**Flanged AC servo motor with holding brake and position encoder**

**Who and why**
- Builders of robots and machine tools need a compact motor to drive one axis directly.
- The axis must hold when power fails and know its position at switch-on.

**Performance**
- 6 N m at standstill, 4.7 N m at 3,000 rpm, 13.2 N m peak
- Smooth at creeping speed
- Brake holds at least 11 N m without current; release takes at most 1 A at 24 V
- Absolute position within one turn, 20 bits

**Must mate with**
- Flange with the IEC FF130 spigot and bolt circle: 126 mm square, 110 j6 spigot 3.5 mm high, four 9 mm holes on a 130 mm circle
- Plain shaft end, 24 k6 x 50 mm, M8 centre thread
- Our drive: 600 V link, 5 A continuous, 10 A peak
- Six-pin M23 power plug; sealed RJ45 signal plug carrying 24 V
- Power cable leaves to either side or forward

**Limits**
- Length with shaft 280 mm, height 185 mm, mass 9.5 kg
- Shaft load 700 N radial at mid length, with 250 N axial
- 20,000 h bearing life at 3,000 rpm under both loads

**Environment**
- IP64, 40 °C air, no fan, bolted to a steel machine
- Winding temperature reported; its circuit separated from the winding to IEC 61800-5-1

**Making and service**
- 20,000 a year, middle price: cost matters, but not ahead of reliability
- We are a motor maker. Dedicated tooling is affordable; shims and hand-fitting on the line are not
- Encoder exchangeable with the motor on its machine
- Sockets covered in transport

# The design

**What the drive and the flange leave me**

The drive gives 10 A, so 13.2 N m needs 1.32 N m/A. That constant means a back voltage of 1.32 x 314 / √3 = 239 V at 3,000 rpm. A 600 V link can give 600 / √2 = 424 V, so speed is no problem. Heat is: without a fan, everything leaves through the skin and the flange. I therefore want permanent magnets, because an induction rotor makes heat where it is hardest to remove.

The flange limits the section to 126 mm square, so torque is bought with length. With warm magnets I estimate that a stack of 43 mm would give only 12.5 N m at 10 A, so I take 46 mm, for 12.5 x 46/43 = 13.4 N m. With a 71 mm bore it works at 6 / (2π x 0.0355² x 0.046) = 16.5 kPa of shear in the gap, which I accept for a motor cooled by its mounting.

A distributed winding would be smooth, but its end turns span a pole and cross each other. That lengthens the motor and adds copper that makes heat but no torque. Twelve coils, each round its own tooth, stand only 9 mm beyond the iron. Each has 280 turns of 0.4 mm wire, with four coils in parallel per phase. A coil takes 41 m of wire, so a phase has 0.0172 x 41 / 0.126 / 4 = 1.40 ohm. At 4.2 A the winding makes 3 x 4.2² x 1.40 = 74 W cold, and about 110 W hot.

Twelve teeth against eight poles cog 24 times a turn, every 15°. I split the magnets into two rows and offset them by 7.5°, half that period. The rear half of the rotor pack is the same sheet turned over, so the offset needs no second die.

**Where the brake goes**

The brake works across a gap of 0.3 mm. Behind the rotor, its mounting would stand about 120 mm from the front bearing. Aluminium outgrows steel by 120 x 11e-6 x 80 = 0.11 mm over an 80 K rise, a third of the gap. Locating the rotor at the rear bearing would cure that, but then the shaft end creeps in the customer's machine. So the brake goes in front. Its mounting face is 19.5 mm behind the front bearing's stop, and the growth falls below 0.02 mm.

I buy the brake: 13 N m, closed by its own magnet, released by 24 V at 0.8 A. The supplier matches hub and magnet part, so the line fits no shims. The hub fills the way from the bearing's inner ring to a collar on the shaft. It is pressed on lightly, and an 8 x 7 x 40 key takes the torque.

**Bearings and shaft**

The bearing centres lie 143.5 mm apart, and the radial load acts 37.5 mm in front of the first. The front bearing sees 700 x (1 + 37.5/143.5) = 883 N. A pull of 250 N adds to the rear washer's 120 N of preload. A 6006, rated at 13.8 kN, would carry an equivalent load of 0.56 x 883 + 1.76 x 370 = 1,146 N and last about 10,000 h, half of what is asked. So I take a 6206, rated at 19.5 kN. It carries 0.56 x 883 + 1.89 x 370 = 1,194 N and lasts (19,500/1,194)³ million turns, about 24,000 h. It is 62 mm across, and sunk brake screws on a 67 mm circle would come within 28.8 mm of the axis, so I order the brake with its screws on a 74 mm circle.

The 6206's outer ring is bonded between a lip and the brake's pilot, its inner ring held between the hub and a circlip. The rear 6204 slides in its seat under a wave washer.

The shaft is C45, turned and ground. The 23.5 mm undercut at the shoulder carries 700 x 25 / 1,274 = 14 MPa in bending, so fits and shoulders decide its diameters.

**Holding the stack without leaks**

Clamping a bare stack between castings saves a part, but every joint between its 92 sheets would have to keep water out. I shrink a 6063-T6 housing over it. An extrusion suits this: the section is constant, and the metal stretches where a casting might crack. The interference is 0.2 mm on 116 mm. At 110 °C it loses 116 x 11e-6 x 90 = 0.115 mm. With the worst tolerances 0.0125 mm remains, which still holds about 91 N m at a friction of 0.15. But 10 K more would take that too, and the 110 °C isn't shown yet. The heat test must measure it; near 120 °C the stack needs a pin. At the tight end the hoop stress reaches 0.2725/116 x 69,000 = 162 MPa if the stack doesn't yield at all. That is an average, close to the alloy's minimum yield of about 170 MPa. The 5 mm walls stretch more than the thick corners and may pass it, so their stress must be worked out before a trial fit.

The front shield, stator ring and rear shield are A380 die castings, with only fits, joints and holes machined. The castings and housing weigh about 1.5 kg by estimate; iron would add some 2.5 kg and break the mass limit. Four M6 x 80 screws clamp ring, housing and rear shield into a closed stator. Eight M5 x 65 screws then hold the front shield, with 12.5 mm of thread in the ring. All three seams are metal to metal with sealant, so heat and earth current cross them.

**A rotor that holds its magnets**

Sixteen NdFeB shells, 2.5 mm thick, are glued between nibs on a stamped core. Glue alone shouldn't be trusted, so 0.3 mm of glass tape is wound over them. At 6,000 rpm, twice the rated speed, a magnet pulls with 0.0102 x 0.0333 x 628² = 134 N. The tape then carries 8 x 134 / 2π / (24 x 0.3) = 24 MPa. Cast aluminium end plates carry the tape's edges, which drawn steel rings trap. The running clearance is (71 - 69.6)/2 = 0.7 mm.

**An encoder that comes off**

A code disc directly on the shaft saves two bearings. But the shaft's rear end moves about 0.14 mm against the frame as the motor warms, and an exchange would expose bare glass on the motor. I give the encoder its own carrier, a spindle in two 688 bearings, and a moulded Oldham cross. The cross has 0.4 mm of end play at each face for the growth. Its slots grip the tongues by 0.06 mm, so there is no backlash when new. Warm nylon creeps, so the grip must be tested again after ageing. Four M4 screws free the cover and three M3 screws free the encoder; the motor stays on its machine. The temperature sensor's leads pass through the carrier and get their plug afterwards, so that plug must come off first. The new encoder must learn its zero.

**Leads and sealing**

A ring-shaped circuit board joins the coils in star on 24 terminal pins. Phase, brake and earth leads rise to an M23 connector that swivels through 270°. A loop behind the board gives 55 mm of spare lead, so the insert can be loaded outside the connector. The brake's leads pass the stack in a channel, and its plug mates blind as the front shield goes home. The Pt1000 stands in a slot wedge, in a double polyimide sleeve.

The front bearing's rubber seal is also the shaft seal. A separate lip seal would need length and add drag. O-rings close the encoder and the connector, and copper washers close the flange screws. Moulded LDPE caps cover both sockets in transport.

**Order of building**

The stator is wound, shrunk into its housing and closed with the ring. It goes onto the rear shield while the leads are drawn through, and the tie screws and connector follow. The rotor is banded, balanced with its brake hub on, then magnetised. It joins the front shield and brake, and the whole drive end is guided into the stator. Coupling, encoder, cover and caps come last.

**Check against the brief**

The stronger brake magnet isn't in the model below yet, and it holds up the motor's release.

- Standstill and rated torque: to be tested. I estimate 6 N m at about 4.2 A hot, against the drive's 5 A.
- Peak torque: to be tested. I estimate 14.3 N m at 10 A cold, and 13.4 N m with warm magnets. That is only 1% to spare on an estimate, so I must measure the hot torque before the length is final.
- Smooth running: to be tested.
- Brake: holding missed, as I can't count on it when 250 N pushes the shaft in. The brake is rated at 13 N m, but the push widens the gap that it must close, and if it stays open, a hanging axis falls. Its supplier and I must work out the widest gap and a magnet strong enough to close it. That may use some of the 0.2 A left for release, so the release current, 0.8 A now, is to be tested with that magnet.
- 20-bit position: to be tested.
- Flange: met, 126 mm square, 110 j6 spigot 3.5 mm high, four 9 mm holes on 130 mm. Shaft end: met, 24 k6 x 50 mm with M8. Power plug: met, M23 with six pins. Signal plug: to be tested, as its sealing hood needs a trial fit.
- Cable directions: met, from 45° behind one side, through the front, to 45° behind the other.
- Length 259 mm of 280, height 165 mm of 185: met. Mass: met, about 8.9 kg of 9.5; castings and housing a third heavier than estimated would add only 0.5 kg.
- Shaft strength: met. The undercut sees 14 MPa in bending and 5 MPa of shear at peak torque. Tripled for the notch, they make about 50 MPa, against some 250 MPa of fatigue strength for C45.
- Bearing life: met on basic rating, about 24,000 h of 20,000 h asked, under the radial load with the axial load always pulling. Grease life isn't shown: the bearing maker must work it out for the measured temperature.
- Heat: I estimate a 97 K rise at the rated point, so 137 °C against class 155; to be tested on a steel plate.
- IP64: to be tested. The bearing seal is the weak place, and I wouldn't let liquid stand on it.
- Winding temperature: to be tested. The Pt1000 is wired to the encoder's board, whose controller must read and report it. Its separation: to be tested, at 4 kV.
- No shims: to be tested. Hub and magnet part come matched, so none are planned, but the gap's spread must be measured on first builds.
- Transport covers: met. Encoder exchange on the machine: to be tested, because the sensor's plug has to come off its leads. The brake is less kind: its screws lie under the machine's face, so the motor must come off.
- Price: not costed.

design.py (build123d, millimetres) builds the pieces and their assembly, and ends with product, the parts list, where each made piece names the folder of its shop programs. Its other words: bodies: what moves as one, the first standing still; joins: how the copies of a body hold; joints: a tree, each at 0 in the pose drawn; after: joints that move first; holds_by: the pair that keeps a setting, or hand, or load; loose: taken away before the rest moves; flexible: thin and springy; order: each copy with the way it comes from, and how far; show: about six seconds of the product at work; along: threaded on before the wire is fixed; in_place: wound, tied or threaded where it sits; yearly: how many are made in a year; spec: the ratings, loads, sizes and flows of such a product; drives: what moves each axis; harnesses: wires and cables with their ends, holds and runs, cut to length; tolerances: datums, sizes and fits that matter, by piece. Part 1 of 3:

FILE: design.py
"""Flanged permanent-magnet servo motor, shaft height 63: 6 N m at standstill, 3000 rpm, holding brake, absolute encoder.

In the pieces, z runs rearward along the shaft and y is up; the power connector and the caps have their own upright z.
"""

import functools
import math

from build123d import *


# Stations, rearward from the flange face
HALF = 63  # shaft height, half of the body's width
FRONT_L, RING_L, HOUSING_L, REAR_L = 58.5, 20, 52, 43
SHEET, STATOR_SHEETS, ROTOR_SHEETS = 0.5, 92, 96  # laminations
STACK_L, CORE_L = SHEET * STATOR_SHEETS, SHEET * ROTOR_SHEETS
RING_AT = FRONT_L
HOUSING_AT = RING_AT + RING_L
REAR_AT, MIDDLE = HOUSING_AT + HOUSING_L, HOUSING_AT + HOUSING_L / 2
STACK_AT, STACK_END, CORE_AT = MIDDLE - STACK_L / 2, MIDDLE + STACK_L / 2, MIDDLE - CORE_L / 2

# Castings
STOCK, CORED_UNDER = 0.4, 0.6  # on faces that are machined, and in holes that are drilled out
HOLLOW_R, CAST_R = 3.5, 0.8
DRAFT, CORE_DRAFT, BOSS_DRAFT = 0.7, 1.7, 3
LEAD_IN = 0.5
TAP_DRILL = {2.5: 2.05, 3: 2.5, 4: 3.3, 5: 4.2, 6: 5, 8: 6.8}
PITCH = {2.5: 0.45, 3: 0.5, 4: 0.7, 5: 0.8, 6: 1, 8: 1.25}

# Body section: four lobes, with the corners stepped in for the flange bolts
LOBE, CROWN_R, LOBE_EDGE_R = 39, 500, 2
SCOOP_R, SCOOP_BLEND_R = 8.3, 4  # about each flange bolt: it clears an ISO 7089 M8 washer
HOUSING_LOBE, HOUSING_EDGE_R, YOKE_R, YOKE_BLEND_R = 39.5, 3.5, 63, 5

# Front shield; flange IEC 60072 FF130
FLANGE_T, FLANGE_RIM_T, FLANGE_CORNER_R, FLANGE_EDGE_R = 10, 9, 24, 1.2  # thickness under the bolts, and at the rim
SPIGOT_D, SPIGOT_H = 110, 3.5  # j6
MOUNT_PCD, MOUNT_D, MOUNT_SEAT_D = 130, 9, 17.5
DISH_D, DISH_FLOOR_D, DISH_DEEP, DISH_SHALLOW = 105, 103, 5.5, 3
LIP_D, NOSE_D, NOSE_FOOT_D, NOSE_AT = 56, 60, 65, 1.5  # the nose stays behind a hub that lies on the shaft's shoulder
FRONT_FLOOR, FRONT_HUB_D, BRAKE_AT = 7.5, 71, 24
RIB_T, RIB_H = 3, 7
FRONT_HOLLOW, SHIELD_PAD, SCOOP_BACK_R = (-23, 35.6, 57.5), (12, 4), 11.2  # hollow: left, right, top
CORNER_CORE, CORNER_CORE_D, CORNER_FLOOR, CORNER_RELIEF = (-31.8, 53), 9, 4, (-32.5, 43.2)  # they keep the wall even
REGISTER_D, REGISTER_L, REGISTER_PLAY = 106, 4, 0.04
SHIELD_SCREWS = [(32, 53), (-21, 56.2)]  # in each lobe
M5_CLEAR, M5_SINK_D, SHIELD_SINK = 5.5, 9.5, 7
BRAKE_PCD, BRAKE_BOSS_D, BRAKE_SINK = 74, 14, 15  # the sunk heads clear the front bearing's seat
SEAL_WASHER = (5.2, 8.9, 1)  # DIN 7603 A 5 x 9, under each screw head in the flange
PANEL_FROM, PANEL_TO, PANEL_W, PANEL_FLOOR = 10.5, 68.5, 39, 61.1  # floor: from the axis, at the seam

# Stator ring, housing and tie screws
SCOOP_END, SCOOP_END_R, SCOOP_END_AT = 15.5, 9.5, 67.7  # the scoops run out in the ring: length, radius, and its centre from the axis
TIE_SCREW, TIE_SEAT, TIE_POCKET_D, M6_CLEAR = (-32.5, 56.5), 10, 11.6, 6.6
RING_ROOM_D, RING_NECK_D, RING_FLOOR, RING_HOLLOW = 110.5, 100, 3, (-16, 27, 59)
SHIELD_THREAD, TIE_THREAD = 14.5, 19
HOUSING_HOLE_D = 7  # ISO 273 coarse, as the holes are extruded
STACK_D, SHRINK_FIT = 116, 0.2
RING_CENTRING_D, REAR_CENTRING_D, CENTRING_L, HOUSING_LEAD_IN = 114, 117, 2.5, 0.3  # the front bore is also the stack's shoulder
SHRINK_GROWTH = 0.14  # the housing's two centring bores are cut so much under size, as the stack opens them
CHANNEL_AT, CHANNEL_W = 56, 5  # way of the brake leads

# Stator: 12 tooth coils, four in parallel a phase
TEETH, BORE_D, TOOTH_W, SLOT_MOUTH = 12, 71, 10, 3.4
TIP_BACK, SLOT_FLOOR, SLOT_R = 37.5, 51.2, 0.7  # along the tooth, from the axis
LINER_T, LINER_LIP, WEDGE_FOOT_AT, WEDGE_CROWN, WEDGE_R = 0.25, 3.7, 5.75, 52.3, 0.55
LINER_L = STACK_L + 6  # it overhangs both ends, for the creepage from wire to iron
CAP_T, CHEEK_T, CHEEK_W, CHEEK_H, INSULATOR_PLAY = 3.5, 1.5, 15.5, 10, 0.15
FENCE_D, FENCE_H, LEDGE_W, LEDGE_H = 109, 12, 12, 10  # a ledge in the fence behind each tooth takes two terminal pins
COIL_FROM, COIL_TO, COIL_WINDOW, COIL_HEAD, NEEDLE_LANE = 38.1, 50.7, 10.6, 5.5, 2.3  # 68 mm2 a side, which the enamelled turns fill to 66%
WIRE_D, WRAP_TURNS = 0.4, 3
TERMINAL_AT, TERMINAL_D, TERMINAL_L, TERMINAL_DEEP, TERMINAL_GRIP, TERMINAL_HOLE_D = (52.9, 3), 1.2, 8, 3.5, 0.01, 1.4  # the pin holds by its knurl
PHASE_ANGLES, PHASE_HOLE_R, PHASE_HOLE_D = {"U": 225, "V": 195, "W": 165}, 49, 1.6  # where the phase leads leave the winding board
BOARD_T, WINDING_BOARD_D = 1.6, (54, FENCE_D)  # with the rear bearing's hub, the board shuts the leads off from all that turns
LASH_ANGLE, LASH_HOLE_R, LASH_HOLE_D = 135, (37.5, 48.5), 3.2  # a tie through these holes relieves the phase leads
SENSOR, SENSOR_WALL, SENSOR_R, SENSOR_ANGLE, SENSOR_HOLE_D = (2.6, 0.9, 30), 0.45, 43, 255, 5  # it stands in a slot wedge, between two coils
SENSOR_AT = STACK_END - 10

# Shaft; end DIN 748 24 k6 x 50, centre hole DIN 332 M8
END_D, END_L, END_CHAMFER, CENTRE_THREAD, CENTRE_SINK_D = 24, 50, 1.2, 19, 12
RELIEF_D, RELIEF_L = 23.5, 2.5  # undercut before the shoulder, which lies in the flange's plane
FRONT_BEARING, FRONT_BEARING_AT = (30, 40, 62, 16), 4.5  # 6206: bore, inner ring, outside, width
BOND_GAP = 0.02  # on the diameter of a bonded seat
REAR_BEARING, REAR_BEARING_AT = (20, 28.6, 47, 14), 149  # 6204
SMALL_BEARING = (8, 10.6, 16, 5)  # 688
K6, K5, SMALL_K5, PRESS = 0.008, 0.007, 0.004, 0.04  # oversize of the shaft end, of the bearing seats and of the rotor seat
FRONT_CLIP = (28.6, 1.5, 3.5, 5)  # DIN 471 30: groove, thickness, width, lug
CLIP_PLAY = 0.1
SEAT_D, COLLAR_D, NECK_D = 30, 34, 26
HUB_FROM, COLLAR_AT = FRONT_BEARING_AT + FRONT_BEARING[3], 65  # the brake's hub fills the way from the bearing to the collar
HUB_BORE_D, HUB_SEAT_AT, HUB_PRESS = SEAT_D + 0.02, 40, 0.02  # F6: it passes the bearing's seat, and is pressed lightly on its own, as the key takes the torque
KEY, KEY_DEEP, KEY_AT = (40, 8, 7), 4, 43  # DIN 6885 A; it fills the hub's keyway, for balance, and clocks the hub before its seat grips
TAIL_D, TONGUE_AT, TONGUE_W, TONGUE_L = 8, 164, 3, 3.5

# Rotor: 8 poles in two rows, offset by half a cogging period; the poles' cover cancels its second harmonic
POLES, CORE_D, MAGNET_T, POLE_COVER, ROW_OFFSET = 8, 64, 2.5, 0.87, 7.5
WINDOW_FROM, WINDOW_TO, WINDOW_W, WINDOW_R = 19.5, 26, (9.5, 5), 1.5
NIB_W, NIB_H = 3.1, 0.6  # nibs between the poles place the magnets
CORE_PIN, CORE_PIN_R = (3, 40, 0.6), 22  # diameter, length, wall; two pins clock the rows to each other
ROTOR_D = CORE_D + 2 * MAGNET_T
PLATE_T, PLATE_HUB_D, PLATE_HUB_L, RIM_D, RIM_BORE_D, RIM_L = 3, 37, 6, 67.4, 62, 8
BANDAGE_T, BANDAGE_LAP = 0.3, 7
BAND_RING_T, BAND_RING_L, BAND_RING_BORE_D = 0.5, 4, 62

# Holding brake, from its mounting face
# The magnet lies in series between the two poles, and pulls the armature with 300 N across the gap and 1800 N when shut: 14 N m at a friction of 0.25.
# The coil's 650 turns of 0.315 wire drive its flux through the bypass gap instead, and the preloaded diaphragm's 150 N lift the armature.
BRAKE_D, BRAKE_BORE_D, BRAKE_L, BRAKE_THREAD = 85, 44, 30, 7.5
BRAKE_GAP, KEEPER_PLAY = 0.3, 0.05  # the running gap; the brake's maker matches the hub to the magnet part within 0.05, so it needs no setting
ROTOR_SHIFT = 0.15  # the wave washer moves the rotor toward the poles, by half the front bearing's end play and its mean under-width; the hub allows for it
BRAKE_GROOVE_D, BRAKE_BACK, BRAKE_MAGNET_BORE_D, BRAKE_MAGNET_T, POLE_BACK, BYPASS_GAP = (59, 75), 9, 67, 2, 6, 0.6
ARMATURE_BORE_D, ARMATURE_T, BRAKE_SPRING_BORE_D, BRAKE_SPRING_T = 45, 5.5, 58, 0.8
BRAKE_SPRING_WAVE = 0.4  # when free; it lies flat between hub and armature, which preloads it
BRAKE_HUB_D, HUB_NOSE_D, BRAKE_HUB_FLANGE = 42, 37, (76, 4)
RIVET_PCD, RIVET_D, RIVET_HEAD_D, RIVET_GRIP = 67, 3, 5.5, 2.2
BRAKE_PLUG, BRAKE_PLUG_R, PLUG_TAIL, PLUG_EAR, PLUG_EAR_T, PLUG_LUG_D = (7, 4, 10), 47, 2, (10, 47.5), 2, 7.4  # it stands on the stator ring's spigot
BRAKE_SOCKET, BRAKE_SOCKET_AT, SOCKET_FLOAT, SOCKET_FUNNEL = (11.6, 8.2, 14), 12, 0.4, 1.2  # it finds the plug as the front shield goes home
CONTACT_D, CONTACT_L, CONTACT_PITCH = 1.2, 11, 2.6
BRAKE_PLUG_AT, POLE_AT = RING_AT - REGISTER_L, BRAKE_AT + BRAKE_BACK + BRAKE_MAGNET_T
POLE_L = BRAKE_AT + BRAKE_L - POLE_AT
ARMATURE_AT = BRAKE_AT + BRAKE_L + BRAKE_GAP + ROTOR_SHIFT
DIAPHRAGM_AT = ARMATURE_AT + ARMATURE_T

# Rear shield, from its joint face
REAR_FALL, REAR_CROWN, REAR_NARROW = 4.5, 2.5, 1.5
PAD_W, PAD_L = 60, 36.5
REAR_ROOM_D, REAR_HOLLOW, RECESS_HOLLOW, TIE_BOSS_D = 113, (-36, 36, 59.2), (-34.5, 34.5, 53.3), 10.4
PLUG_AT, PLUG_HOLE_D, PLUG_SCREWS, PLUG_THREAD = 18.5, 16, 22.6, 5.5
PLUG_RIB, PLUG_RIB_FOOT, PLUG_RIB_AT = (7.4, 9), 53.5, 2  # two ribs keep the connector's screw holes blind
REAR_FLOOR, MODULE_SEAT, RECESS_D = 33.5, 37.5, 100
REAR_HUB_D, REAR_HUB_AT, PILOT_D = 56, 12, 36
WAVE_WASHER = (46.6, 39.2, 0.6, 2.2)  # outside, bore, sheet, working height
EARTH_AT, EARTH_FACE, EARTH_THREAD = (44, 0), 21, 9.5
LUG_T, LUG_L, LUG_BARREL_D, LUG_ANGLE, LOCK_WASHER_T = 0.8, 12, 3.2, 110, 0.5
MODULE_PCD, MODULE_THREAD = 85, 9.5
CARRIER_PCD, CARRIER_THREAD, LEAD_HOLE_D = 57, 6, 5
FACE_SEAL, FACE_GROOVE = (70, 2), (2.8, 1.5)  # bore and cord; width and depth
MODULE_AT = REAR_AT + MODULE_SEAT

# Encoder module, from its seat
MODULE_L, MODULE_D, MODULE_WALL, MODULE_EDGE_R = 41, (72.5, 70.5, 66.5), 3, 2.5  # diameters: foot, middle, end
FLUTE_W, FLUTE_DEEP, FLUTE_PITCH = 6, 1.1, 45
FLUTE_END = [(3, -0.7), (1, 0.7), (0, 2.2)]  # before the end, and inward
FOOT_D, FOOT_T, EAR_D, M4_CLEAR = 79, 4, 10, 4.5
TOWER_AT, TOWER, TOWER_TOP, TOWER_R = 27.3, (18, 21.5), 46, 2.5
SEAL_LAND_L, SEAL_LEAD_IN, LATCH_AT, LATCH_W, LATCH_DEEP = 4, 0.4, 5.5, 2, 0.9  # the hood of the maker's IP67 RJ45 plug seals on the land and latches in the groove
JACK, JACK_RIM, FINGER_AT, FINGER_R, FINGER_H = (13, 16, 14), 0.8, 5, 1.5, 0.4
CARRIER_D, CARRIER_T, PILOT_L, M3_CLEAR = 67.5, 3, 4, 3.4  # the pilot centres the encoder before its tongue meets the coupling
SMALL_BEARING_AT, CARRIER_HUB_D, CARRIER_LIP_D, CARRIER_LIP_T, COUPLING_ROOM_D = 6, 22, 13.5, 2, 18
SPACER, PRELOAD_SPRING = (8.1, 10, 4), (15.6, 13.2, 0.2)  # between the inner rings: bore, outside, length; between the outer: outside, bore, sheet
POST_PCD, POST_D, POST_THREAD = 42, 5.5, 5.5
CROSS_D, CROSS_WEB, CROSS_WALL, CROSS_SLOT, CROSS_LEAD_IN = 14, 1.5, 1.6, 9, 0.8
CROSS_L, CROSS_PLAY, CROSS_GRIP = 2 * TONGUE_L + CROSS_WEB, 0.4, 0.06  # end play at each face; the slots grip the tongues
TABLE_D, TABLE_T, DISC_AT, DISC_BORE_D, DISC_D, DISC_T, TRACK_D = 16, 1.5, 24, 6, 30, 1, 26
ENCODER_BOARD_AT, ENCODER_BOARD_D, BOARD_HOLE_D = 27.5, 50, 2.7
SIGNAL_WIRES = {"TXN": "green", "TXP": "yellow", "GND": "black", "RXN": "pink", "RXP": "blue", "+24V": "red"}

# Power connector, size 1, M23 x 1, from its pad
BASE_W, BASE_T, BASE_H, BASE_NECK, BASE_NECK_D, SLEEVE_D, SLEEVE_TOP = 28, 3.5, 9, 11.5, 25.4, 20, 16.5
UPRIGHT_D, BARREL_D, BARREL_H, BARREL_BACK, BARREL_L, SWIVEL = 26, 26.6, 25.5, 8, 29, -6
ELBOW_SEAM_AT, ELBOW_SEAM_W = 13, 0.4
THREAD_D, MOUTH_D, MOUTH_AT = 23, 20.6, 39.5
INSERT_FROM, INSERT_L, PIN_D, PIN_FROM, PIN_L, PIN_PCD = 19, 9, 2, 16, 22, 12
BASE_SEAL = (19, 1.5)

# Transport caps
CAP_GRIP, SIGNAL_CAP_GRIP, SIGNAL_CAP_PLAY = 0.15, 0.06, 0.1  # a side: only the ribs grip, and the skirts stand clear
POWER_CAP_D, POWER_CAP_L, POWER_CAP_T, CAP_RIBS = 28, 11.5, 1.5, 12
SIGNAL_CAP_T, SIGNAL_CAP_H, TAB_W, TAB_H, TAB_AT = 1.2, 12, 17, 8.5, 5

LOW, HIGH = (Align.CENTER, Align.CENTER, Align.MIN), (Align.CENTER, Align.CENTER, Align.MAX)


def slope(degrees):
    return math.tan(math.radians(degrees))


def turned(point, degrees):
    c, s = math.cos(math.radians(degrees)), math.sin(math.radians(degrees))
    return (point[0] * c - point[1] * s, point[0] * s + point[1] * c)


def around(points, count=4):
    return [turned(p, 360 * k / count) for k in range(count) for p in points]


def drill_depth(size, thread):
    """A blind hole goes three pitches past its thread."""
    return thread + 3 * PITCH[size]


MOUNT_HOLES = around([turned((MOUNT_PCD / 2, 0), 45)])
SHIELD_HOLES, TIE_HOLES = around(SHIELD_SCREWS), around([TIE_SCREW])
BRAKE_HOLES, RIVETS = around([(0, BRAKE_PCD / 2)]), around([(RIVET_PCD / 2, 0)], 6)
MODULE_HOLES = around([turned((MODULE_PCD / 2, 0), 45)])
CARRIER_HOLES, POSTS = around([(0, CARRIER_PCD / 2)], 3), around([(0, POST_PCD / 2)], 3)
LEAD_HOLE = (0, -CARRIER_PCD / 2)
PLUG_HOLES = around([(PLUG_SCREWS / 2, PLUG_SCREWS / 2)])
PINS = [*around([(PIN_PCD / 2, 0)], 5), (0, 0)]
BRAKE_PLUG_HOLES = [PLUG_EAR, (-PLUG_EAR[0], PLUG_EAR[1])]
BRAKE_CONTACTS = [(side * CONTACT_PITCH / 2, BRAKE_PLUG_R) for side in (-1, 1)]
TERMINAL_PAIR = [TERMINAL_AT, (TERMINAL_AT[0], -TERMINAL_AT[1])]
TERMINALS = around(TERMINAL_PAIR, TEETH)
LASH_HOLES, SENSOR_PLACE = [turned((r, 0), LASH_ANGLE) for r in LASH_HOLE_R], turned((SENSOR_R, 0), SENSOR_ANGLE)
CORE_PINS = around([turned((CORE_PIN_R, 0), 180 / POLES)], 2)
TOOTH_ANGLES = [360 * k / TEETH for k in range(TEETH)]


def half_section(points, blends=None):
    """A profile of (radius, z) to revolve about z; blends gives corner radii by the corner's number."""
    with BuildSketch(Plane.XZ) as profile:
        with BuildLine():
            Polyline(*points, close=True)
        make_face()
        for k, radius in (blends or {}).items():
            fillet(profile.vertices().sort_by_distance((*points[k], 0))[0], radius)
    return profile.sketch


def ring_section(bore, outside, start, end):
    return half_section([(bore / 2, start), (outside / 2, start), (outside / 2, end), (bore / 2, end)])


def body_section(z, half, lobe, crown, edge_r, hollow_r, yoke_r=0, scoop_at=MOUNT_PCD / 2):
    """Four lobes whose faces fall by crown toward their edges; between them a scoop, or the round back of the yoke."""
    middle = scoop_at / math.sqrt(2)
    with BuildSketch(Plane.XY.offset(z)) as section:
        with BuildLine():
            for angle in range(0, 360, 90):
                a, top, b, c = (turned(p, angle) for p in [(lobe, half - crown), (0, half), (-lobe, half - crown), (crown - half, lobe)])
                if crown:
                    ThreePointArc(a, top, b)
                else:
                    Line(a, b)
                if yoke_r:
                    foot = math.sqrt(yoke_r**2 - lobe**2)
                    back = ThreePointArc(turned((-lobe, foot), angle), turned((yoke_r, 0), angle + 135), turned((-foot, lobe), angle))
                    Line(b, back @ 0)
                    Line(back @ 1, c)
                else:
                    Polyline(b, turned((-lobe, middle), angle), turned((-middle, lobe), angle), c)
        make_face()
        if yoke_r:
            fillet(section.vertices().sort_by_distance((0, 0, 0))[:8], hollow_r)
        else:
            with PolarLocations(scoop_at, 4, 45):
                Circle(hollow_r, mode=Mode.SUBTRACT)
            fillet(section.vertices().sort_by_distance((0, 0, 0))[:8], SCOOP_BLEND_R)
        fillet(section.vertices().sort_by_distance((0, 0, 0))[-8:], edge_r)
    return section.sketch


def circles(z, places, diameter):
    with BuildSketch(Plane.XY.offset(z)) as sketch:
        with Locations(*places):
            Circle(diameter / 2)
    return sketch.sketch


def rounded_rectangle(plane, width, height, radius):
    with BuildSketch(plane) as sketch:
        RectangleRounded(width, height, radius)
    return sketch.sketch


def tapped_hole(size, thread):
    """The room of a blind tapped hole, from z = 0 toward +z."""
    with BuildPart() as hole:
        Cylinder(size / 2, thread, align=LOW)
        Cylinder(TAP_DRILL[size] / 2, drill_depth(size, thread), align=LOW)
    return hole.part


def side_panels(seam):
    """The mouths of the two sunk side panels, at the seam that they cross."""
    with BuildSketch(Plane.XY.offset(seam)) as panels:
        with PolarLocations(PANEL_FLOOR, 2):
            Polygon((0, -PANEL_W / 2), (4, -PANEL_W / 2 - 3), (4, PANEL_W / 2 + 3), (0, PANEL_W / 2), align=None)
    return panels.sketch


def lobed_room(z, diameter, hollow, channels=(), scoop_back=0):
    """The inside of a casting: round at the corners, and hollowed into each lobe so that the wall stays even."""
    left, right, top = hollow
    with BuildSketch(Plane.XY.offset(z)) as room:
        Circle(diameter / 2)
        with PolarLocations(0, 4):
            with Locations(((left + right) / 2, top)):
                RectangleRounded(right - left, 26, HOLLOW_R, align=(Align.CENTER, Align.MAX))
            for x, y in channels:
                with Locations((x, y - 5)):
                    SlotCenterToCenter(10, 2 * HOLLOW_R, rotation=90)
        if scoop_back:
            with PolarLocations(MOUNT_PCD / 2, 4, 45):
                Circle(scoop_back, mode=Mode.SUBTRACT)
        fillet([v for v in room.vertices() if abs(math.hypot(v.X, v.Y) - diameter / 2) < 0.001], 2)
    return room.sketch


def centring_cut(diameter, z, way):
    r, tip = (diameter - REGISTER_PLAY) / 2, z + way * CENTRING_L
    return [(diameter / 2 - 3, tip), (r - 0.3, tip), (r, tip - way * 0.3), (r, z), (77, z)]


RING_CENTRING_CUT, REAR_CENTRING_CUT = centring_cut(RING_CENTRING_D, RING_L, 1), centring_cut(REAR_CENTRING_D, 0, -1)


def facing(cut, way):
    """What a facing cut along these points takes off."""
    clear = cut[0][1] + way * 5
    return half_section([*cut, (cut[-1][0], clear), (cut[0][0], clear)])


def ribs(z, inner, outer, count, start):
    with BuildSketch(Plane.XY.offset(z)) as sketch:
        with PolarLocations((inner + outer) / 2, count, start):
            Rectangle(outer - inner, RIB_T)
    return sketch.sketch


def edges_at(part, z, inner, outer):
    """The edges that lie at height z, between two radii."""
    level = part.edges().filter_by(Plane.XY).filter_by_position(Axis.Z, z - 0.001, z + 0.001)
    return [edge for edge in level if inner < math.hypot(*tuple(edge @ 0.5)[:2]) < outer]


def front_section_sizes(z):
    """half, lobe, crown, edge and scoop radius of the front shield, which its draft narrows toward the rear."""
    inset = (z + STOCK) * slope(DRAFT)
    radius, lobe = CROWN_R - inset, LOBE - inset
    return HALF - inset, lobe, radius - math.sqrt(radius**2 - lobe**2), LOBE_EDGE_R - inset, SCOOP_R + inset


@functools.cache
def front_shield_casting():
    seat, hub_top, mouth = FRONT_BEARING[2] / 2 - STOCK, BRAKE_AT + STOCK, FRONT_L + STOCK
    with BuildPart() as shield:
        with BuildSketch(Plane.XY.offset(-STOCK)) as flange:
            Rectangle(3 * HALF, 3 * HALF)
            for angle in range(0, 360, 90):
                with Locations(Location(turned((CROWN_R - HALF, 0), angle), angle)):
                    Circle(CROWN_R, mode=Mode.INTERSECT)
            fillet(flange.vertices(), FLANGE_CORNER_R)
        extrude(amount=FLANGE_RIM_T + STOCK, taper=DRAFT)
        fillet(shield.edges().group_by(Axis.Z)[-1], FLANGE_EDGE_R)
        foot = FLANGE_RIM_T - 2 * FLANGE_EDGE_R
        extrude(body_section(foot, *front_section_sizes(foot)), mouth - foot, dir=(0, 0, 1), taper=DRAFT)
        extrude(circles(FLANGE_RIM_T, MOUNT_HOLES, MOUNT_SEAT_D), FLANGE_T - FLANGE_RIM_T, taper=10)
        extrude(side_panels(mouth), mouth - PANEL_FROM, dir=(0, 0, -1), taper=DRAFT, mode=Mode.SUBTRACT)
        extrude(circles(-STOCK, [(0, 0)], SPIGOT_D + 3 * STOCK), SPIGOT_H, dir=(0, 0, -1), taper=BOSS_DRAFT)
        with BuildPart(mode=Mode.SUBTRACT) as room:
            extrude(lobed_room(mouth, REGISTER_D - 2 * STOCK, FRONT_HOLLOW, [SHIELD_SCREWS[1], CORNER_RELIEF], SCOOP_BACK_R), mouth - FRONT_FLOOR, dir=(0, 0, -1), taper=0.8)  # more would close the channels onto the shield screws' holes
            fillet(room.edges().group_by(Axis.Z)[0], CAST_R)
            extrude(circles(FRONT_FLOOR, SHIELD_HOLES, SHIELD_PAD[0]), SHIELD_PAD[1], taper=BOSS_DRAFT, mode=Mode.SUBTRACT)
        extrude(circles(FRONT_FLOOR, [(0, 0)], FRONT_HUB_D), hub_top - FRONT_FLOOR, taper=BOSS_DRAFT)
        extrude(circles(FRONT_FLOOR, BRAKE_HOLES, BRAKE_BOSS_D), hub_top - FRONT_FLOOR, taper=BOSS_DRAFT)
        fillet(edges_at(shield, FRONT_FLOOR, 0, BRAKE_FACE_R), CAST_R)
        for reach, start in ((FRONT_HOLLOW[2], 0), (REGISTER_D / 2, 45)):
            extrude(ribs(FRONT_FLOOR, FRONT_HUB_D / 2 - 2, reach, 4, start), RIB_H, taper=BOSS_DRAFT)
        dish = [(0, -SPIGOT_H - STOCK), (DISH_D / 2, -SPIGOT_H - STOCK), (DISH_FLOOR_D / 2, DISH_DEEP), (BRAKE_PCD / 2 + 5, DISH_SHALLOW),
                (NOSE_FOOT_D / 2, DISH_SHALLOW), (NOSE_D / 2, NOSE_AT), (LIP_D / 2 - STOCK - 0.2, NOSE_AT)]
        bore = [(LIP_D / 2 - STOCK, FRONT_BEARING_AT + STOCK), (seat - 0.5, FRONT_BEARING_AT + STOCK), (seat + 0.1, hub_top), (0, hub_top)]
        revolve(half_section(dish + bore, {2: 1}), Axis.Z, mode=Mode.SUBTRACT)
        for places, diameter, depth in ((SHIELD_HOLES, M5_SINK_D, SHIELD_SINK), (BRAKE_HOLES, M5_SINK_D, BRAKE_SINK), (MOUNT_HOLES, MOUNT_D, FLANGE_RIM_T)):
            extrude(circles(-STOCK, places, diameter - CORED_UNDER), depth, taper=BOSS_DRAFT, mode=Mode.SUBTRACT)
        extrude(circles(hub_top, BRAKE_HOLES, M5_CLEAR - CORED_UNDER), BRAKE_AT - BRAKE_SINK - 1, dir=(0, 0, -1), taper=BOSS_DRAFT, mode=Mode.SUBTRACT)
        extrude(circles(mouth, around([CORNER_CORE]), CORNER_CORE_D), mouth - CORNER_FLOOR, dir=(0, 0, -1), taper=0.9, mode=Mode.SUBTRACT)
    return shield.part


FRONT_FACE_CUT = [(DISH_D / 2 - 1, -SPIGOT_H), (SPIGOT_D / 2 - LEAD_IN, -SPIGOT_H), (SPIGOT_D / 2, LEAD_IN - SPIGOT_H), (SPIGOT_D / 2, 0), (80, 0)]
FRONT_REGISTER_CUT = [(REGISTER_D / 2 + LEAD_IN, FRONT_L), (REGISTER_D / 2, FRONT_L - LEAD_IN), (REGISTER_D / 2, FRONT_L - REGISTER_L), (REGISTER_D / 2 - 1.5, FRONT_L - REGISTER_L - 1.5)]
FRONT_SEAT_R = (FRONT_BEARING[2] + BOND_GAP) / 2  # the outer ring is bonded against the lip
FRONT_SEAT_CUT = [(FRONT_SEAT_R + LEAD_IN, BRAKE_AT), (FRONT_SEAT_R, BRAKE_AT - LEAD_IN), (FRONT_SEAT_R, FRONT_BEARING_AT), (LIP_D / 2, FRONT_BEARING_AT), (LIP_D / 2, -1)]
BRAKE_FACE_R = (BRAKE_PCD + BRAKE_BOSS_D) / 2 + 1


def make_front_shield():
    with BuildPart() as shield:
        add(front_shield_casting())
        revolve(facing(FRONT_FACE_CUT, -1), Axis.Z, mode=Mode.SUBTRACT)
        revolve(half_section([(0, FRONT_L + 2), (80, FRONT_L + 2), (80, FRONT_L), *FRONT_REGISTER_CUT, (BRAKE_FACE_R, BRAKE_AT), *FRONT_SEAT_CUT, (0, -1)]), Axis.Z, mode=Mode.SUBTRACT)
        extrude(circles(0, MOUNT_HOLES, MOUNT_D), FLANGE_T, mode=Mode.SUBTRACT)
        extrude(circles(0, SHIELD_HOLES, M5_CLEAR), FRONT_L, mode=Mode.SUBTRACT)
        extrude(circles(0, SHIELD_HOLES, M5_SINK_D), SHIELD_SINK, mode=Mode.SUBTRACT)
        extrude(circles(0, BRAKE_HOLES, M5_CLEAR), BRAKE_AT, mode=Mode.SUBTRACT)
        extrude(circles(0, BRAKE_HOLES, M5_SINK_D), BRAKE_SINK, mode=Mode.SUBTRACT)
    return shield.part


def ring_section_at(z, yoke):
    """The stator ring blends from the front shield's crowned section to the flat-sided housing."""
    t = (z + STOCK) / (RING_L + 2 * STOCK)
    half, lobe, crown, edge_r, scoop_r = (a + (b - a) * t for a, b in zip(front_section_sizes(FRONT_L), (HALF, HOUSING_LOBE, 0.1, HOUSING_EDGE_R, SCOOP_R)))
    if yoke:
        return body_section(z, half, lobe, crown, edge_r, YOKE_BLEND_R, YOKE_R - (RING_L - z) * slope(BOSS_DRAFT))
    if z == SCOOP_END:
        return body_section(z, half, lobe, crown, edge_r, SCOOP_END_R, scoop_at=SCOOP_END_AT)
    return body_section(z, half, lobe, crown, edge_r, scoop_r)


def tie_pockets(z):
    """Open pockets for the heads of the tie screws."""
    with BuildSketch(Plane.XY.offset(z)) as pockets:
        with Locations(*around([(TIE_SCREW[0] - 5, TIE_SCREW[1] + 5)])):
            RectangleRounded(TIE_POCKET_D + 10, TIE_POCKET_D + 10, TIE_POCKET_D / 2)
    return pockets.sketch


@functools.cache
def stator_ring_casting():
    nose, back = -REGISTER_L - STOCK, RING_L + STOCK
    with BuildPart() as ring:
        loft([ring_section_at(-STOCK, False), ring_section_at(SCOOP_END, False)], ruled=True)
        loft([ring_section_at(SCOOP_END, True), ring_section_at(back, True)], ruled=True)
        extrude(circles(-STOCK, [(0, 0)], REGISTER_D + 3 * STOCK), REGISTER_L, dir=(0, 0, -1), taper=BOSS_DRAFT)
        extrude(circles(back, [(0, 0)], RING_CENTRING_D + 2.5 * STOCK), CENTRING_L, taper=BOSS_DRAFT)
        with BuildPart(mode=Mode.SUBTRACT) as room:
            extrude(lobed_room(back + CENTRING_L, RING_ROOM_D, RING_HOLLOW), back + CENTRING_L - RING_FLOOR, dir=(0, 0, -1), taper=CORE_DRAFT)
            fillet(room.edges().group_by(Axis.Z)[0], 1)
            with BuildSketch(Plane.XY.offset(RING_FLOOR)) as neck:  # with two lugs for the brake's plug
                Circle(RING_NECK_D / 2)
                with Locations(*BRAKE_PLUG_HOLES):
                    Circle(PLUG_LUG_D / 2, mode=Mode.SUBTRACT)
                fillet([v for v in neck.vertices() if abs(math.hypot(v.X, v.Y) - RING_NECK_D / 2) < 0.001 and v.Y > 1], 1)
            extrude(amount=nose - RING_FLOOR, taper=BOSS_DRAFT)
        extrude(side_panels(-STOCK), PANEL_TO - RING_AT + STOCK, dir=(0, 0, 1), taper=BOSS_DRAFT, mode=Mode.SUBTRACT)
        extrude(tie_pockets(-STOCK), TIE_SEAT + STOCK, taper=2, mode=Mode.SUBTRACT)
        extrude(circles(-STOCK, SHIELD_HOLES, TAP_DRILL[5] - 0.4), SHIELD_THREAD + 2, taper=CORE_DRAFT, mode=Mode.SUBTRACT)
        extrude(circles(TIE_SEAT, TIE_HOLES, M6_CLEAR - CORED_UNDER), RING_L - TIE_SEAT - 1, taper=BOSS_DRAFT, mode=Mode.SUBTRACT)
    return ring.part


RING_SPIGOT_R = (REGISTER_D - REGISTER_PLAY) / 2
RING_SPIGOT_CUT = [(RING_NECK_D / 2 - PLUG_LUG_D, -REGISTER_L), (RING_SPIGOT_R - LEAD_IN, -REGISTER_L), (RING_SPIGOT_R, LEAD_IN - REGISTER_L), (RING_SPIGOT_R, 0), (77, 0)]


def make_stator_ring():
    with BuildPart() as ring:
        add(stator_ring_casting())
        revolve(facing(RING_SPIGOT_CUT, -1), Axis.Z, mode=Mode.SUBTRACT)
        revolve(facing(RING_CENTRING_CUT, 1), Axis.Z, mode=Mode.SUBTRACT)
        extrude(circles(0, TIE_HOLES, M6_CLEAR), RING_L, mode=Mode.SUBTRACT)
        extrude(circles(-REGISTER_L, BRAKE_PLUG_HOLES, 3), REGISTER_L + RING_FLOOR, mode=Mode.SUBTRACT)
        with Locations(*SHIELD_HOLES):
            add(tapped_hole(5, SHIELD_THREAD), mode=Mode.SUBTRACT)
    return ring.part


def rear_section_at(z):
    """The rear shield's faces fall away in a curve, most at the edges of the lobes."""
    t = (z + STOCK) / (REAR_L + STOCK)
    fall = 0.15 * t + 0.85 * t**2
    return body_section(z, HALF - 0.2 - REAR_FALL * fall, HOUSING_LOBE - REAR_NARROW * t, 0.1 + REAR_CROWN * fall, HOUSING_EDGE_R + 0.5 * t, YOKE_BLEND_R, YOKE_R - 1.2 * t)


@functools.cache
def rear_shield_casting():
    seat, shoulder, recess_floor, mouth = REAR_BEARING[2] / 2 - STOCK, REAR_SEAT_FLOOR - STOCK, MODULE_SEAT + STOCK, -STOCK - CENTRING_L
    forward = (0, 0, -1)
    with BuildPart() as shield:
        loft([rear_section_at(-STOCK + (REAR_L + STOCK) * k / 3) for k in range(4)])
        with BuildSketch(Plane.XY.offset(-STOCK)):  # level pad for the power connector
            with Locations((0, HALF + STOCK + 0.4)):
                Rectangle(PAD_W + 1, 11, align=(Align.CENTER, Align.MAX))
        extrude(amount=PAD_L + STOCK, taper=0.8)
        extrude(circles(-STOCK, [(0, 0)], REAR_CENTRING_D + 2.5 * STOCK), CENTRING_L, dir=forward, taper=BOSS_DRAFT)
        with BuildPart(mode=Mode.SUBTRACT) as room:
            extrude(lobed_room(mouth, REAR_ROOM_D, REAR_HOLLOW), REAR_FLOOR - mouth, dir=(0, 0, 1), taper=4.5)
            fillet(room.edges().group_by(Axis.Z)[-1], 0.5)
            with Locations(*[(*p, mouth) for p in TIE_HOLES]):
                Cone(TIE_BOSS_D / 2, TIE_BOSS_D / 2 + 0.8, REAR_FLOOR - mouth, align=LOW, mode=Mode.SUBTRACT)
        with BuildSketch(Plane.XY.offset(REAR_FLOOR)), Locations((0, PLUG_RIB_FOOT)), GridLocations(PLUG_SCREWS, 0, 2, 1):
            RectangleRounded(*PLUG_RIB, 2.5, align=(Align.CENTER, Align.MIN))
        extrude(amount=PLUG_RIB_AT - REAR_FLOOR, taper=1.5)
        with BuildPart(mode=Mode.SUBTRACT) as recess:
            extrude(lobed_room(REAR_L, RECESS_D + 12, RECESS_HOLLOW), REAR_L - recess_floor, dir=forward, taper=6)
            fillet(recess.edges().group_by(Axis.Z)[0], 1)
        extrude(circles(REAR_FLOOR, [(0, 0)], REAR_HUB_D), REAR_FLOOR - REAR_HUB_AT, dir=forward, taper=BOSS_DRAFT)
        extrude(ribs(REAR_FLOOR, REAR_HUB_D / 2 - 2, REAR_ROOM_D / 2, 4, 45), RIB_H, dir=forward, taper=BOSS_DRAFT)
        for places, diameter, height in ((MODULE_HOLES, 9, 11), (CARRIER_HOLES, 7.2, 6.5), ([EARTH_AT], 9.2, REAR_FLOOR - EARTH_FACE)):
            extrude(circles(REAR_FLOOR, places, diameter), height, dir=forward, taper=2)
        fillet(edges_at(shield, REAR_FLOOR, 0, 40), CAST_R)
        bore = [(0, REAR_HUB_AT), (seat + 0.1, REAR_HUB_AT), (seat - 0.5, shoulder), (PILOT_D / 2 - STOCK, shoulder), (PILOT_D / 2 - STOCK - 0.3, recess_floor), (0, recess_floor)]
        revolve(half_section(bore), Axis.Z, mode=Mode.SUBTRACT)
        extrude(circles(-STOCK, TIE_HOLES, TAP_DRILL[6] - 0.3), 21, taper=1.2, mode=Mode.SUBTRACT)
        extrude(circles(recess_floor, MODULE_HOLES, TAP_DRILL[4] - 0.3), 7, dir=forward, taper=2, mode=Mode.SUBTRACT)
    return shield.part


REAR_SEAT_FLOOR = REAR_BEARING_AT - REAR_AT + REAR_BEARING[3] + WAVE_WASHER[3]
REAR_SEAT_R = (REAR_BEARING[2] + 0.01) / 2  # H6: the outer ring slides
REAR_SEAT_CUT = [(REAR_SEAT_R + LEAD_IN, REAR_HUB_AT), (REAR_SEAT_R, REAR_HUB_AT + LEAD_IN), (REAR_SEAT_R, REAR_SEAT_FLOOR), (PILOT_D / 2, REAR_SEAT_FLOOR), (PILOT_D / 2, MODULE_SEAT + 2)]


def make_rear_shield():
    pad = Plane((0, HALF, PLUG_AT), x_dir=(1, 0, 0), z_dir=(0, -1, 0))
    with BuildPart() as shield:
        add(rear_shield_casting())
        revolve(facing(REAR_CENTRING_CUT, -1), Axis.Z, mode=Mode.SUBTRACT)
        split(bisect_by=pad, keep=Keep.TOP)
        revolve(half_section([(0, REAR_HUB_AT), *REAR_SEAT_CUT, (0, MODULE_SEAT + 2)]), Axis.Z, mode=Mode.SUBTRACT)
        extrude(circles(MODULE_SEAT, [(0, 0)], RECESS_D), 2, mode=Mode.SUBTRACT)
        with Locations((0, 0, MODULE_SEAT)):
            Cone(PILOT_D / 2, PILOT_D / 2 + LEAD_IN, LEAD_IN, align=HIGH, mode=Mode.SUBTRACT)
        revolve(ring_section(sum(FACE_SEAL) - FACE_GROOVE[0], sum(FACE_SEAL) + FACE_GROOVE[0], MODULE_SEAT - FACE_GROOVE[1], MODULE_SEAT), Axis.Z, mode=Mode.SUBTRACT)
        extrude(circles(MODULE_SEAT, [LEAD_HOLE], LEAD_HOLE_D), REAR_HUB_AT - MODULE_SEAT, mode=Mode.SUBTRACT)
        with Locations(*TIE_HOLES):
            add(tapped_hole(6, TIE_THREAD), mode=Mode.SUBTRACT)
        with Locations((*EARTH_AT, EARTH_FACE)):
            add(tapped_hole(4, EARTH_THREAD), mode=Mode.SUBTRACT)
        with Locations(*[(*p, MODULE_SEAT) for p in MODULE_HOLES]):
            add(tapped_hole(4, MODULE_THREAD), rotation=(180, 0, 0), mode=Mode.SUBTRACT)
        with Locations(*[(*p, MODULE_SEAT) for p in CARRIER_HOLES]):
            add(tapped_hole(3, CARRIER_THREAD), rotation=(180, 0, 0), mode=Mode.SUBTRACT)
        with Locations(pad):
            Cylinder(PLUG_HOLE_D / 2, 12, align=LOW, mode=Mode.SUBTRACT)
            with Locations(*PLUG_HOLES):
                add(tapped_hole(3, PLUG_THREAD), mode=Mode.SUBTRACT)
    return shield.part


HALF_PITCH = 180 / TEETH
THROAT = TIP_BACK / math.cos(math.radians(HALF_PITCH)) - SLOT_MOUTH / 2 * slope(HALF_PITCH)


def slot_outline():
    """(x, y, corner radius) round the slot that lies along +x, from its mouth in the bore."""
    flank = [(*turned((along, TOOTH_W / 2), -HALF_PITCH), SLOT_R) for along in (TIP_BACK, SLOT_FLOOR)]
    side = [(BORE_D / 2 - 1.5, -SLOT_MOUTH / 2, 0), (THROAT, -SLOT_MOUTH / 2, 0), *flank]
    return [*side, (SLOT_FLOOR / math.cos(math.radians(HALF_PITCH)), 0, 0), *[(x, -y, r) for x, y, r in reversed(side)]]


def window_outline():
    (wide, narrow), r = WINDOW_W, WINDOW_R
    return [(WINDOW_FROM, -wide / 2, r), (WINDOW_TO, -narrow / 2, r), (WINDOW_TO, narrow / 2, r), (WINDOW_FROM, wide / 2, r)]


def rounded_outline(corners):
    with BuildSketch() as outline:
        Polygon(*[c[:2] for c in corners], align=None)
        for x, y, radius in corners:
            if radius:
                fillet(outline.vertices().sort_by_distance((x, y, 0))[0], radius)
    return outline.sketch


HOUSING_HOLES = TIE_HOLES + [(-x, y) for x, y in TIE_HOLES]  # two in each lobe, so that the sawn length can be bored from either end
HOUSING_BORE_R = (REAR_CENTRING_D - SHRINK_GROWTH) / 2, STACK_D / 2, (RING_CENTRING_D - SHRINK_GROWTH) / 2  # rear, the stack's seat, front


def housing_profile():
    """The extruded section, with stock in its bore."""
    with BuildSketch() as profile:
        add(body_section(0, HALF, HOUSING_LOBE, 0, HOUSING_EDGE_R, YOKE_BLEND_R, YOKE_R))
        Circle(RING_CENTRING_D / 2 - STOCK, mode=Mode.SUBTRACT)
        with Locations(*HOUSING_HOLES):
            Circle(HOUSING_HOLE_D / 2, mode=Mode.SUBTRACT)
        with Locations((0, STACK_D / 2 - 0.1 - CHANNEL_W)):  # the brake leads pass the shoulder
            Circle(CHANNEL_W, mode=Mode.SUBTRACT)
    return profile.sketch


def housing_bore():
    """From the rear: centring bore, the stack's seat and shoulder, centring bore; all as they are before the stack is shrunk in."""
    (rear, seat, front), edge = HOUSING_BORE_R, HOUSING_LEAD_IN
    shoulder, mouth = STACK_AT - HOUSING_AT, STACK_END - HOUSING_AT
    return [(rear + edge, HOUSING_L), (rear, HOUSING_L - edge), (rear, mouth + rear - seat), (seat, mouth), (seat, shoulder), (front, shoulder), (front, edge), (front + edge, 0)]


def make_stator_housing():
    with BuildPart() as housing:
        extrude(housing_profile(), HOUSING_L, dir=(0, 0, 1))
        revolve(half_section([(0, HOUSING_L), *housing_bore(), (0, 0)]), Axis.Z, mode=Mode.SUBTRACT)
    return housing.part


def channel_outline():
    half = CHANNEL_W / 2
    return [(-half, CHANNEL_AT - 2, 1.5), (half, CHANNEL_AT - 2, 1.5), (half, STACK_D / 2 + 0.6, 0), (-half, STACK_D / 2 + 0.6, 0)]


def make_stator_lamination():
    with BuildPart() as sheet:
        with BuildSketch():
            Circle((STACK_D + SHRINK_FIT) / 2)
            Circle(BORE_D / 2, mode=Mode.SUBTRACT)
            with PolarLocations(0, TEETH, HALF_PITCH):
                add(rounded_outline(slot_outline()), mode=Mode.SUBTRACT)
            add(rounded_outline(channel_outline()), mode=Mode.SUBTRACT)
        extrude(amount=SHEET)
    return sheet.part


def both_sides(points):
    return [*points, *[(x, -y) for x, y in reversed(points) if y]]


def liner_folds():
    """The liner's middle line in the slot that lies along +x: lip, flank, floor and back again; and its radius at the folds."""
    tip, flank, floor = TIP_BACK + LINER_T / 2, (TOOTH_W + LINER_T) / 2, SLOT_FLOOR - LINER_T / 2
    side = [turned(p, -HALF_PITCH) for p in [(tip, TOOTH_W / 2 + LINER_LIP), (tip, flank), (floor, flank)]]
    return both_sides([*side, (floor / math.cos(math.radians(HALF_PITCH)), 0)]), SLOT_R - LINER_T / 2


def wedge_folds():
    """The same for the wedge: a foot on each lip of the liner, and a leg on each coil."""
    toe, leg = turned((TIP_BACK + 1.5 * LINER_T, WEDGE_FOOT_AT), -HALF_PITCH), (LINER_T - NEEDLE_LANE) / 2
    return both_sides([toe, (toe[0] + (leg - toe[1]) * slope(HALF_PITCH), leg), (WEDGE_CROWN, leg)]), WEDGE_R - LINER_T / 2


def folded_laminate(corners, radius):
    with BuildPart() as strip:
        with BuildSketch():
            with BuildLine():
                FilletPolyline(*corners, radius=radius)
            trace(line_width=LINER_T)
        extrude(amount=LINER_L / 2, both=True)
    return strip.part


def make_slot_liner():
    """One strip lines the whole slot."""
    return folded_laminate(*liner_folds())


def make_slot_wedge():
    """Pushed into the needle's lane after winding: it shuts the slot's mouth and parts the two phases."""
    return folded_laminate(*wedge_folds())

def make_coil_insulator():
    """Caps the teeth at one end of the stack, between the liners' ends; a cheek on each tooth and a fence all round keep the end turns."""
    cheek, fence = TIP_BACK - INSULATOR_PLAY - CHEEK_T / 2, SLOT_FLOOR + INSULATOR_PLAY + FENCE_H * slope(1)
    with BuildPart() as insulator:
        with BuildSketch():
            Circle(FENCE_D / 2)
        extrude(amount=FENCE_H, taper=1)
        with BuildSketch(Plane.XY.offset(FENCE_H)):
            RegularPolygon(fence, TEETH, major_radius=False, rotation=HALF_PITCH)
        extrude(amount=-FENCE_H, taper=1, mode=Mode.SUBTRACT)
        with BuildPart(mode=Mode.PRIVATE) as tooth:
            with BuildSketch(Plane.YZ.offset(cheek)) as cap:
                Trapezoid(TOOTH_W - 2 * INSULATOR_PLAY, CAP_T, 88, align=(Align.CENTER, Align.MIN))
                fillet(cap.vertices().group_by(Axis.Y)[-1], 1.5)
            extrude(amount=fence - cheek + CHEEK_T / 2)
            extrude(rounded_rectangle(Plane((cheek, 0, 0)), CHEEK_T, CHEEK_W, 0.5), CHEEK_H, taper=1)
        with PolarLocations(0, TEETH):
            add(tooth.part)
        with BuildSketch(Plane.XY.offset(FENCE_H)), PolarLocations(TERMINAL_AT[0], TEETH):
            Rectangle(LEDGE_W / 2, LEDGE_W)
        extrude(amount=LEDGE_H - FENCE_H, taper=10, mode=Mode.SUBTRACT)
        extrude(circles(LEDGE_H, TERMINALS, TERMINAL_D - TERMINAL_GRIP), -TERMINAL_DEEP, mode=Mode.SUBTRACT)
    return insulator.part


def make_tooth_coil():
    """280 turns round the tooth that lies along +x; each end is wrapped round a terminal pin."""
    window, lane = STACK_L + 2 * CAP_T, NEEDLE_LANE / math.cos(math.radians(HALF_PITCH))
    widths = {x: 2 * x * slope(HALF_PITCH) - lane for x in (COIL_FROM, COIL_TO)}
    along, aside = TERMINAL_AT
    head, wrap = window / 2 + COIL_HEAD, STACK_L / 2 + LEDGE_H + WIRE_D / 2
    with BuildPart() as coil:
        loft([rounded_rectangle(Plane.YZ.offset(x), width, 2 * head, (width - COIL_WINDOW) / 2) for x, width in widths.items()], ruled=True)
        extrude(rounded_rectangle(Plane.YZ.offset(COIL_FROM), COIL_WINDOW, window, 0.5), COIL_TO - COIL_FROM, mode=Mode.SUBTRACT)
        with BuildPart(mode=Mode.PRIVATE) as end:
            start, stop = Vector(COIL_TO - 3, 0, head - WIRE_D), Vector(along, 0, wrap + 2 * WIRE_D)
            with Locations(Plane(start, z_dir=stop - start)):
                Cylinder(WIRE_D / 2, (stop - start).length, align=LOW)
            with Locations((along, 0, wrap)):
                Cylinder(TERMINAL_D / 2 + WIRE_D, WRAP_TURNS * WIRE_D, align=LOW)
                Cylinder(TERMINAL_D / 2 + BOND_GAP, WRAP_TURNS * WIRE_D, align=LOW, mode=Mode.SUBTRACT)
        with Locations((0, aside), (0, -aside)):
            add(end.part)
    return coil.part


def make_terminal_pin():
    with BuildPart() as pin:
        Cylinder(TERMINAL_D / 2, TERMINAL_L, align=LOW)
        chamfer(pin.edges().filter_by(GeomType.CIRCLE), 0.3)
    return pin.part


def make_winding_board():
    with BuildPart() as board:
        with BuildSketch():
            Circle(WINDING_BOARD_D[1] / 2)
            Circle(WINDING_BOARD_D[0] / 2, mode=Mode.SUBTRACT)
            with Locations(SENSOR_PLACE):
                Circle(SENSOR_HOLE_D / 2, mode=Mode.SUBTRACT)
            with Locations(*TERMINALS):
                Circle(TERMINAL_HOLE_D / 2, mode=Mode.SUBTRACT)
            with Locations(*[turned((PHASE_HOLE_R, 0), angle) for angle in PHASE_ANGLES.values()]):
                Circle(PHASE_HOLE_D / 2, mode=Mode.SUBTRACT)
            with Locations(*LASH_HOLES):
                Circle(LASH_HOLE_D / 2, mode=Mode.SUBTRACT)
        extrude(amount=BOARD_T)
    return board.part


def make_temperature_sensor():
    """The chip and the potted stem of its leads."""
    with BuildPart() as sensor:
        extrude(rounded_rectangle(Plane.XY, *SENSOR[:2], 0.3), SENSOR[2])
    return sensor.part


def make_sensor_sleeve():
    """Two layers, sealed at the tip; its mouth lies 6 above the winding board."""
    width, thickness, length = SENSOR
    with BuildPart() as sleeve:
        extrude(rounded_rectangle(Plane.XY.offset(-SENSOR_WALL), width + 2 * SENSOR_WALL, thickness + 2 * SENSOR_WALL, 0.3 + SENSOR_WALL), length + SENSOR_WALL)
        add(make_temperature_sensor(), mode=Mode.SUBTRACT)
    return sleeve.part


SEAT_FROM, SEAT_TO = CORE_AT - PLATE_HUB_L, CORE_AT + CORE_L + PLATE_HUB_L
SHAFT_STEPS = [(END_D + K6, -END_L, 0), (FRONT_BEARING[0] + K5, 0, HUB_SEAT_AT), (HUB_BORE_D + HUB_PRESS, HUB_SEAT_AT, COLLAR_AT),
               (COLLAR_D, COLLAR_AT, SEAT_FROM), (SEAT_D + PRESS, SEAT_FROM, SEAT_TO + 1), (NECK_D, SEAT_TO + 1, REAR_BEARING_AT),
               (REAR_BEARING[0] + K5, REAR_BEARING_AT, REAR_BEARING_AT + REAR_BEARING[3]), (TAIL_D, REAR_BEARING_AT + REAR_BEARING[3], TONGUE_AT + TONGUE_L)]
SHAFT_GROOVES = {"undercut": (RELIEF_D, -RELIEF_L, 0), "circlip groove": (FRONT_CLIP[0], FRONT_BEARING_AT - FRONT_CLIP[1] - CLIP_PLAY, FRONT_BEARING_AT)}


def shaft_profile(steps=SHAFT_STEPS):
    """(radius, z) along the shaft; each step has a lead-in at the end from which its part goes on."""
    points = []
    for d, start, end in steps:
        edge = END_CHAMFER if start == -END_L else 0 if start == HUB_SEAT_AT else LEAD_IN
        points += [(d / 2 - edge, start), (d / 2, start + edge)] if start <= COLLAR_AT else [(d / 2, start)]
        points += [(d / 2, end - edge), (d / 2 - edge, end)] if start >= COLLAR_AT else [(d / 2, end)]
    return list(dict.fromkeys(points))


def tongue_cheeks(tip, way):
    """What is milled off both sides of a tongue, with the lead-in at its tip; way leads from the tip to the root."""
    half, root = TONGUE_W / 2, tip + way * TONGUE_L
    cheek = half_section([(half - LEAD_IN, tip), (half, tip + way * LEAD_IN), (half, root), (TAIL_D, root), (TAIL_D, tip)])
    with BuildPart() as cheeks:
        extrude(cheek, TAIL_D, both=True)
        mirror(about=Plane.YZ)
    return cheeks.part


def make_shaft():
    with BuildPart() as shaft:
        revolve(half_section([(0, -END_L), *shaft_profile(), (0, TONGUE_AT + TONGUE_L)]), Axis.Z)
        for floor, start, end in SHAFT_GROOVES.values():
            revolve(ring_section(floor, COLLAR_D, start, end), Axis.Z, mode=Mode.SUBTRACT)
        with Locations((0, 0, -END_L)):
            add(tapped_hole(8, CENTRE_THREAD), mode=Mode.SUBTRACT)
            Cone(CENTRE_SINK_D / 2, 0, CENTRE_SINK_D / 2 / slope(30), align=LOW, mode=Mode.SUBTRACT)
        with BuildSketch(Plane((0, SEAT_D / 2 - KEY_DEEP, KEY_AT), x_dir=(0, 0, 1), z_dir=(0, 1, 0))):
            SlotOverall(*KEY[:2])
        extrude(amount=KEY[2], mode=Mode.SUBTRACT)
        add(tongue_cheeks(TONGUE_AT + TONGUE_L, -1), mode=Mode.SUBTRACT)
    return shaft.part


def make_rotor_lamination():
    """The pin holes lie half the rows' offset beside a nib, so the rear half of the pack is the same sheet turned over."""
    with BuildPart() as sheet:
        with BuildSketch():
            Circle(CORE_D / 2)
            with PolarLocations(CORE_D / 2, POLES, 180 / POLES):
                Rectangle(2 * NIB_H, NIB_W)
            Circle(SEAT_D / 2, mode=Mode.SUBTRACT)
            with Locations(*[turned(p, ROW_OFFSET / 2) for p in CORE_PINS]):
                Circle(CORE_PIN[0] / 2, mode=Mode.SUBTRACT)
            with PolarLocations(0, POLES):
                add(rounded_outline(window_outline()), mode=Mode.SUBTRACT)
        extrude(amount=SHEET)
    return sheet.part


def make_magnet():
    span = POLE_COVER * 360 / POLES
    with BuildPart() as magnet:
        revolve(ring_section(CORE_D, ROTOR_D, 0, CORE_L / 2).rotate(Axis.Z, -span / 2), Axis.Z, span)
    return magnet.part


def plate_dish(extra=0):
    """The cast hollow of a rotor end plate, between its rim and its hub; it takes the putty that balances the rotor."""
    return [(RIM_BORE_D / 2, RIM_L + extra), (RIM_BORE_D / 2 - 0.5, PLATE_T), (PLATE_HUB_D / 2 + 0.3, PLATE_T), (PLATE_HUB_D / 2, PLATE_HUB_L + extra)]


PLATE_RIM_CUT = [(RIM_D / 2 - LEAD_IN, RIM_L), (RIM_D / 2, RIM_L - LEAD_IN), (RIM_D / 2, PLATE_T + 0.5), (ROTOR_D / 2, PLATE_T - 1), (ROTOR_D / 2, 0)]
PLATE_BORE_CUT = [(SEAT_D / 2 + LEAD_IN, PLATE_HUB_L), (SEAT_D / 2, PLATE_HUB_L - LEAD_IN), (SEAT_D / 2, LEAD_IN), (SEAT_D / 2 + LEAD_IN, 0)]


def make_rotor_end_plate():
    with BuildPart() as plate:
        revolve(half_section([*plate_dish(), *PLATE_BORE_CUT, *PLATE_RIM_CUT[::-1]], {1: 1, 2: 1}), Axis.Z)
    return plate.part


def make_bandage():
    """Lies on the magnets, and steps down onto the rim of each end plate."""
    end = [(ROTOR_D / 2, CORE_L / 2 + PLATE_T - 1), (RIM_D / 2, CORE_L / 2 + PLATE_T + 0.5), (RIM_D / 2, CORE_L / 2 + BANDAGE_LAP)]
    inside = [(r, -z) for r, z in reversed(end)] + end
    with BuildPart() as bandage:
        revolve(half_section(inside + [(r + BANDAGE_T, z) for r, z in reversed(inside)]), Axis.Z)
    return bandage.part


def make_bandage_ring():
    """A drawn cup that traps the bandage's edge; its flange lies on the end plate's rim at z = 0."""
    bore, grip, t = BAND_RING_BORE_D / 2, RIM_D / 2 + BANDAGE_T - 0.04, BAND_RING_T
    with BuildPart() as ring:
        revolve(half_section([(bore, 0), (grip, 0), (grip, -BAND_RING_L), (grip + t, -BAND_RING_L), (grip + t, t), (bore, t)], {1: 2 * t, 4: 3 * t}), Axis.Z)
    return ring.part


def make_brake_body():
    """Back and inner pole; the pilot centres the brake and keeps the front bearing's outer ring."""
    pilot, seat, bore, pole = HUB_FROM + KEEPER_PLAY - BRAKE_AT, FRONT_BEARING[2] / 2 - 0.02, BRAKE_BORE_D / 2, BRAKE_GROOVE_D[0] / 2
    with BuildPart() as body:
        revolve(half_section([(bore, 0), (LIP_D / 2, pilot), (seat - LEAD_IN, pilot), (seat, pilot + LEAD_IN), (seat, 0), (BRAKE_D / 2, 0), (BRAKE_D / 2, BRAKE_BACK),
                              (pole, BRAKE_BACK), (pole, BRAKE_L), (bore, BRAKE_L)]), Axis.Z)
        extrude(circles(0, BRAKE_HOLES, 5), BRAKE_THREAD, mode=Mode.SUBTRACT)
    return body.part


def make_brake_outer_pole():
    """Lies on the magnet, and touches the body nowhere."""
    bore, pole = BRAKE_GROOVE_D[0] / 2 + BYPASS_GAP, BRAKE_GROOVE_D[1] / 2
    with BuildPart() as cup:
        revolve(half_section([(bore, 0), (BRAKE_D / 2, 0), (BRAKE_D / 2, POLE_L), (pole, POLE_L), (pole, POLE_BACK), (bore, POLE_BACK)]), Axis.Z)
    return cup.part


def plug_section(z, play=0):
    """The brake plug's nose; one cut corner keys it."""
    with BuildSketch(Plane.XY.offset(z)) as section:
        with Locations((0, BRAKE_PLUG_R)):
            Rectangle(BRAKE_PLUG[0] + 2 * play, BRAKE_PLUG[1] + 2 * play)
        chamfer(section.vertices().group_by(Axis.Y)[-1].sort_by(Axis.X)[-1], 1.5)
    return section.sketch
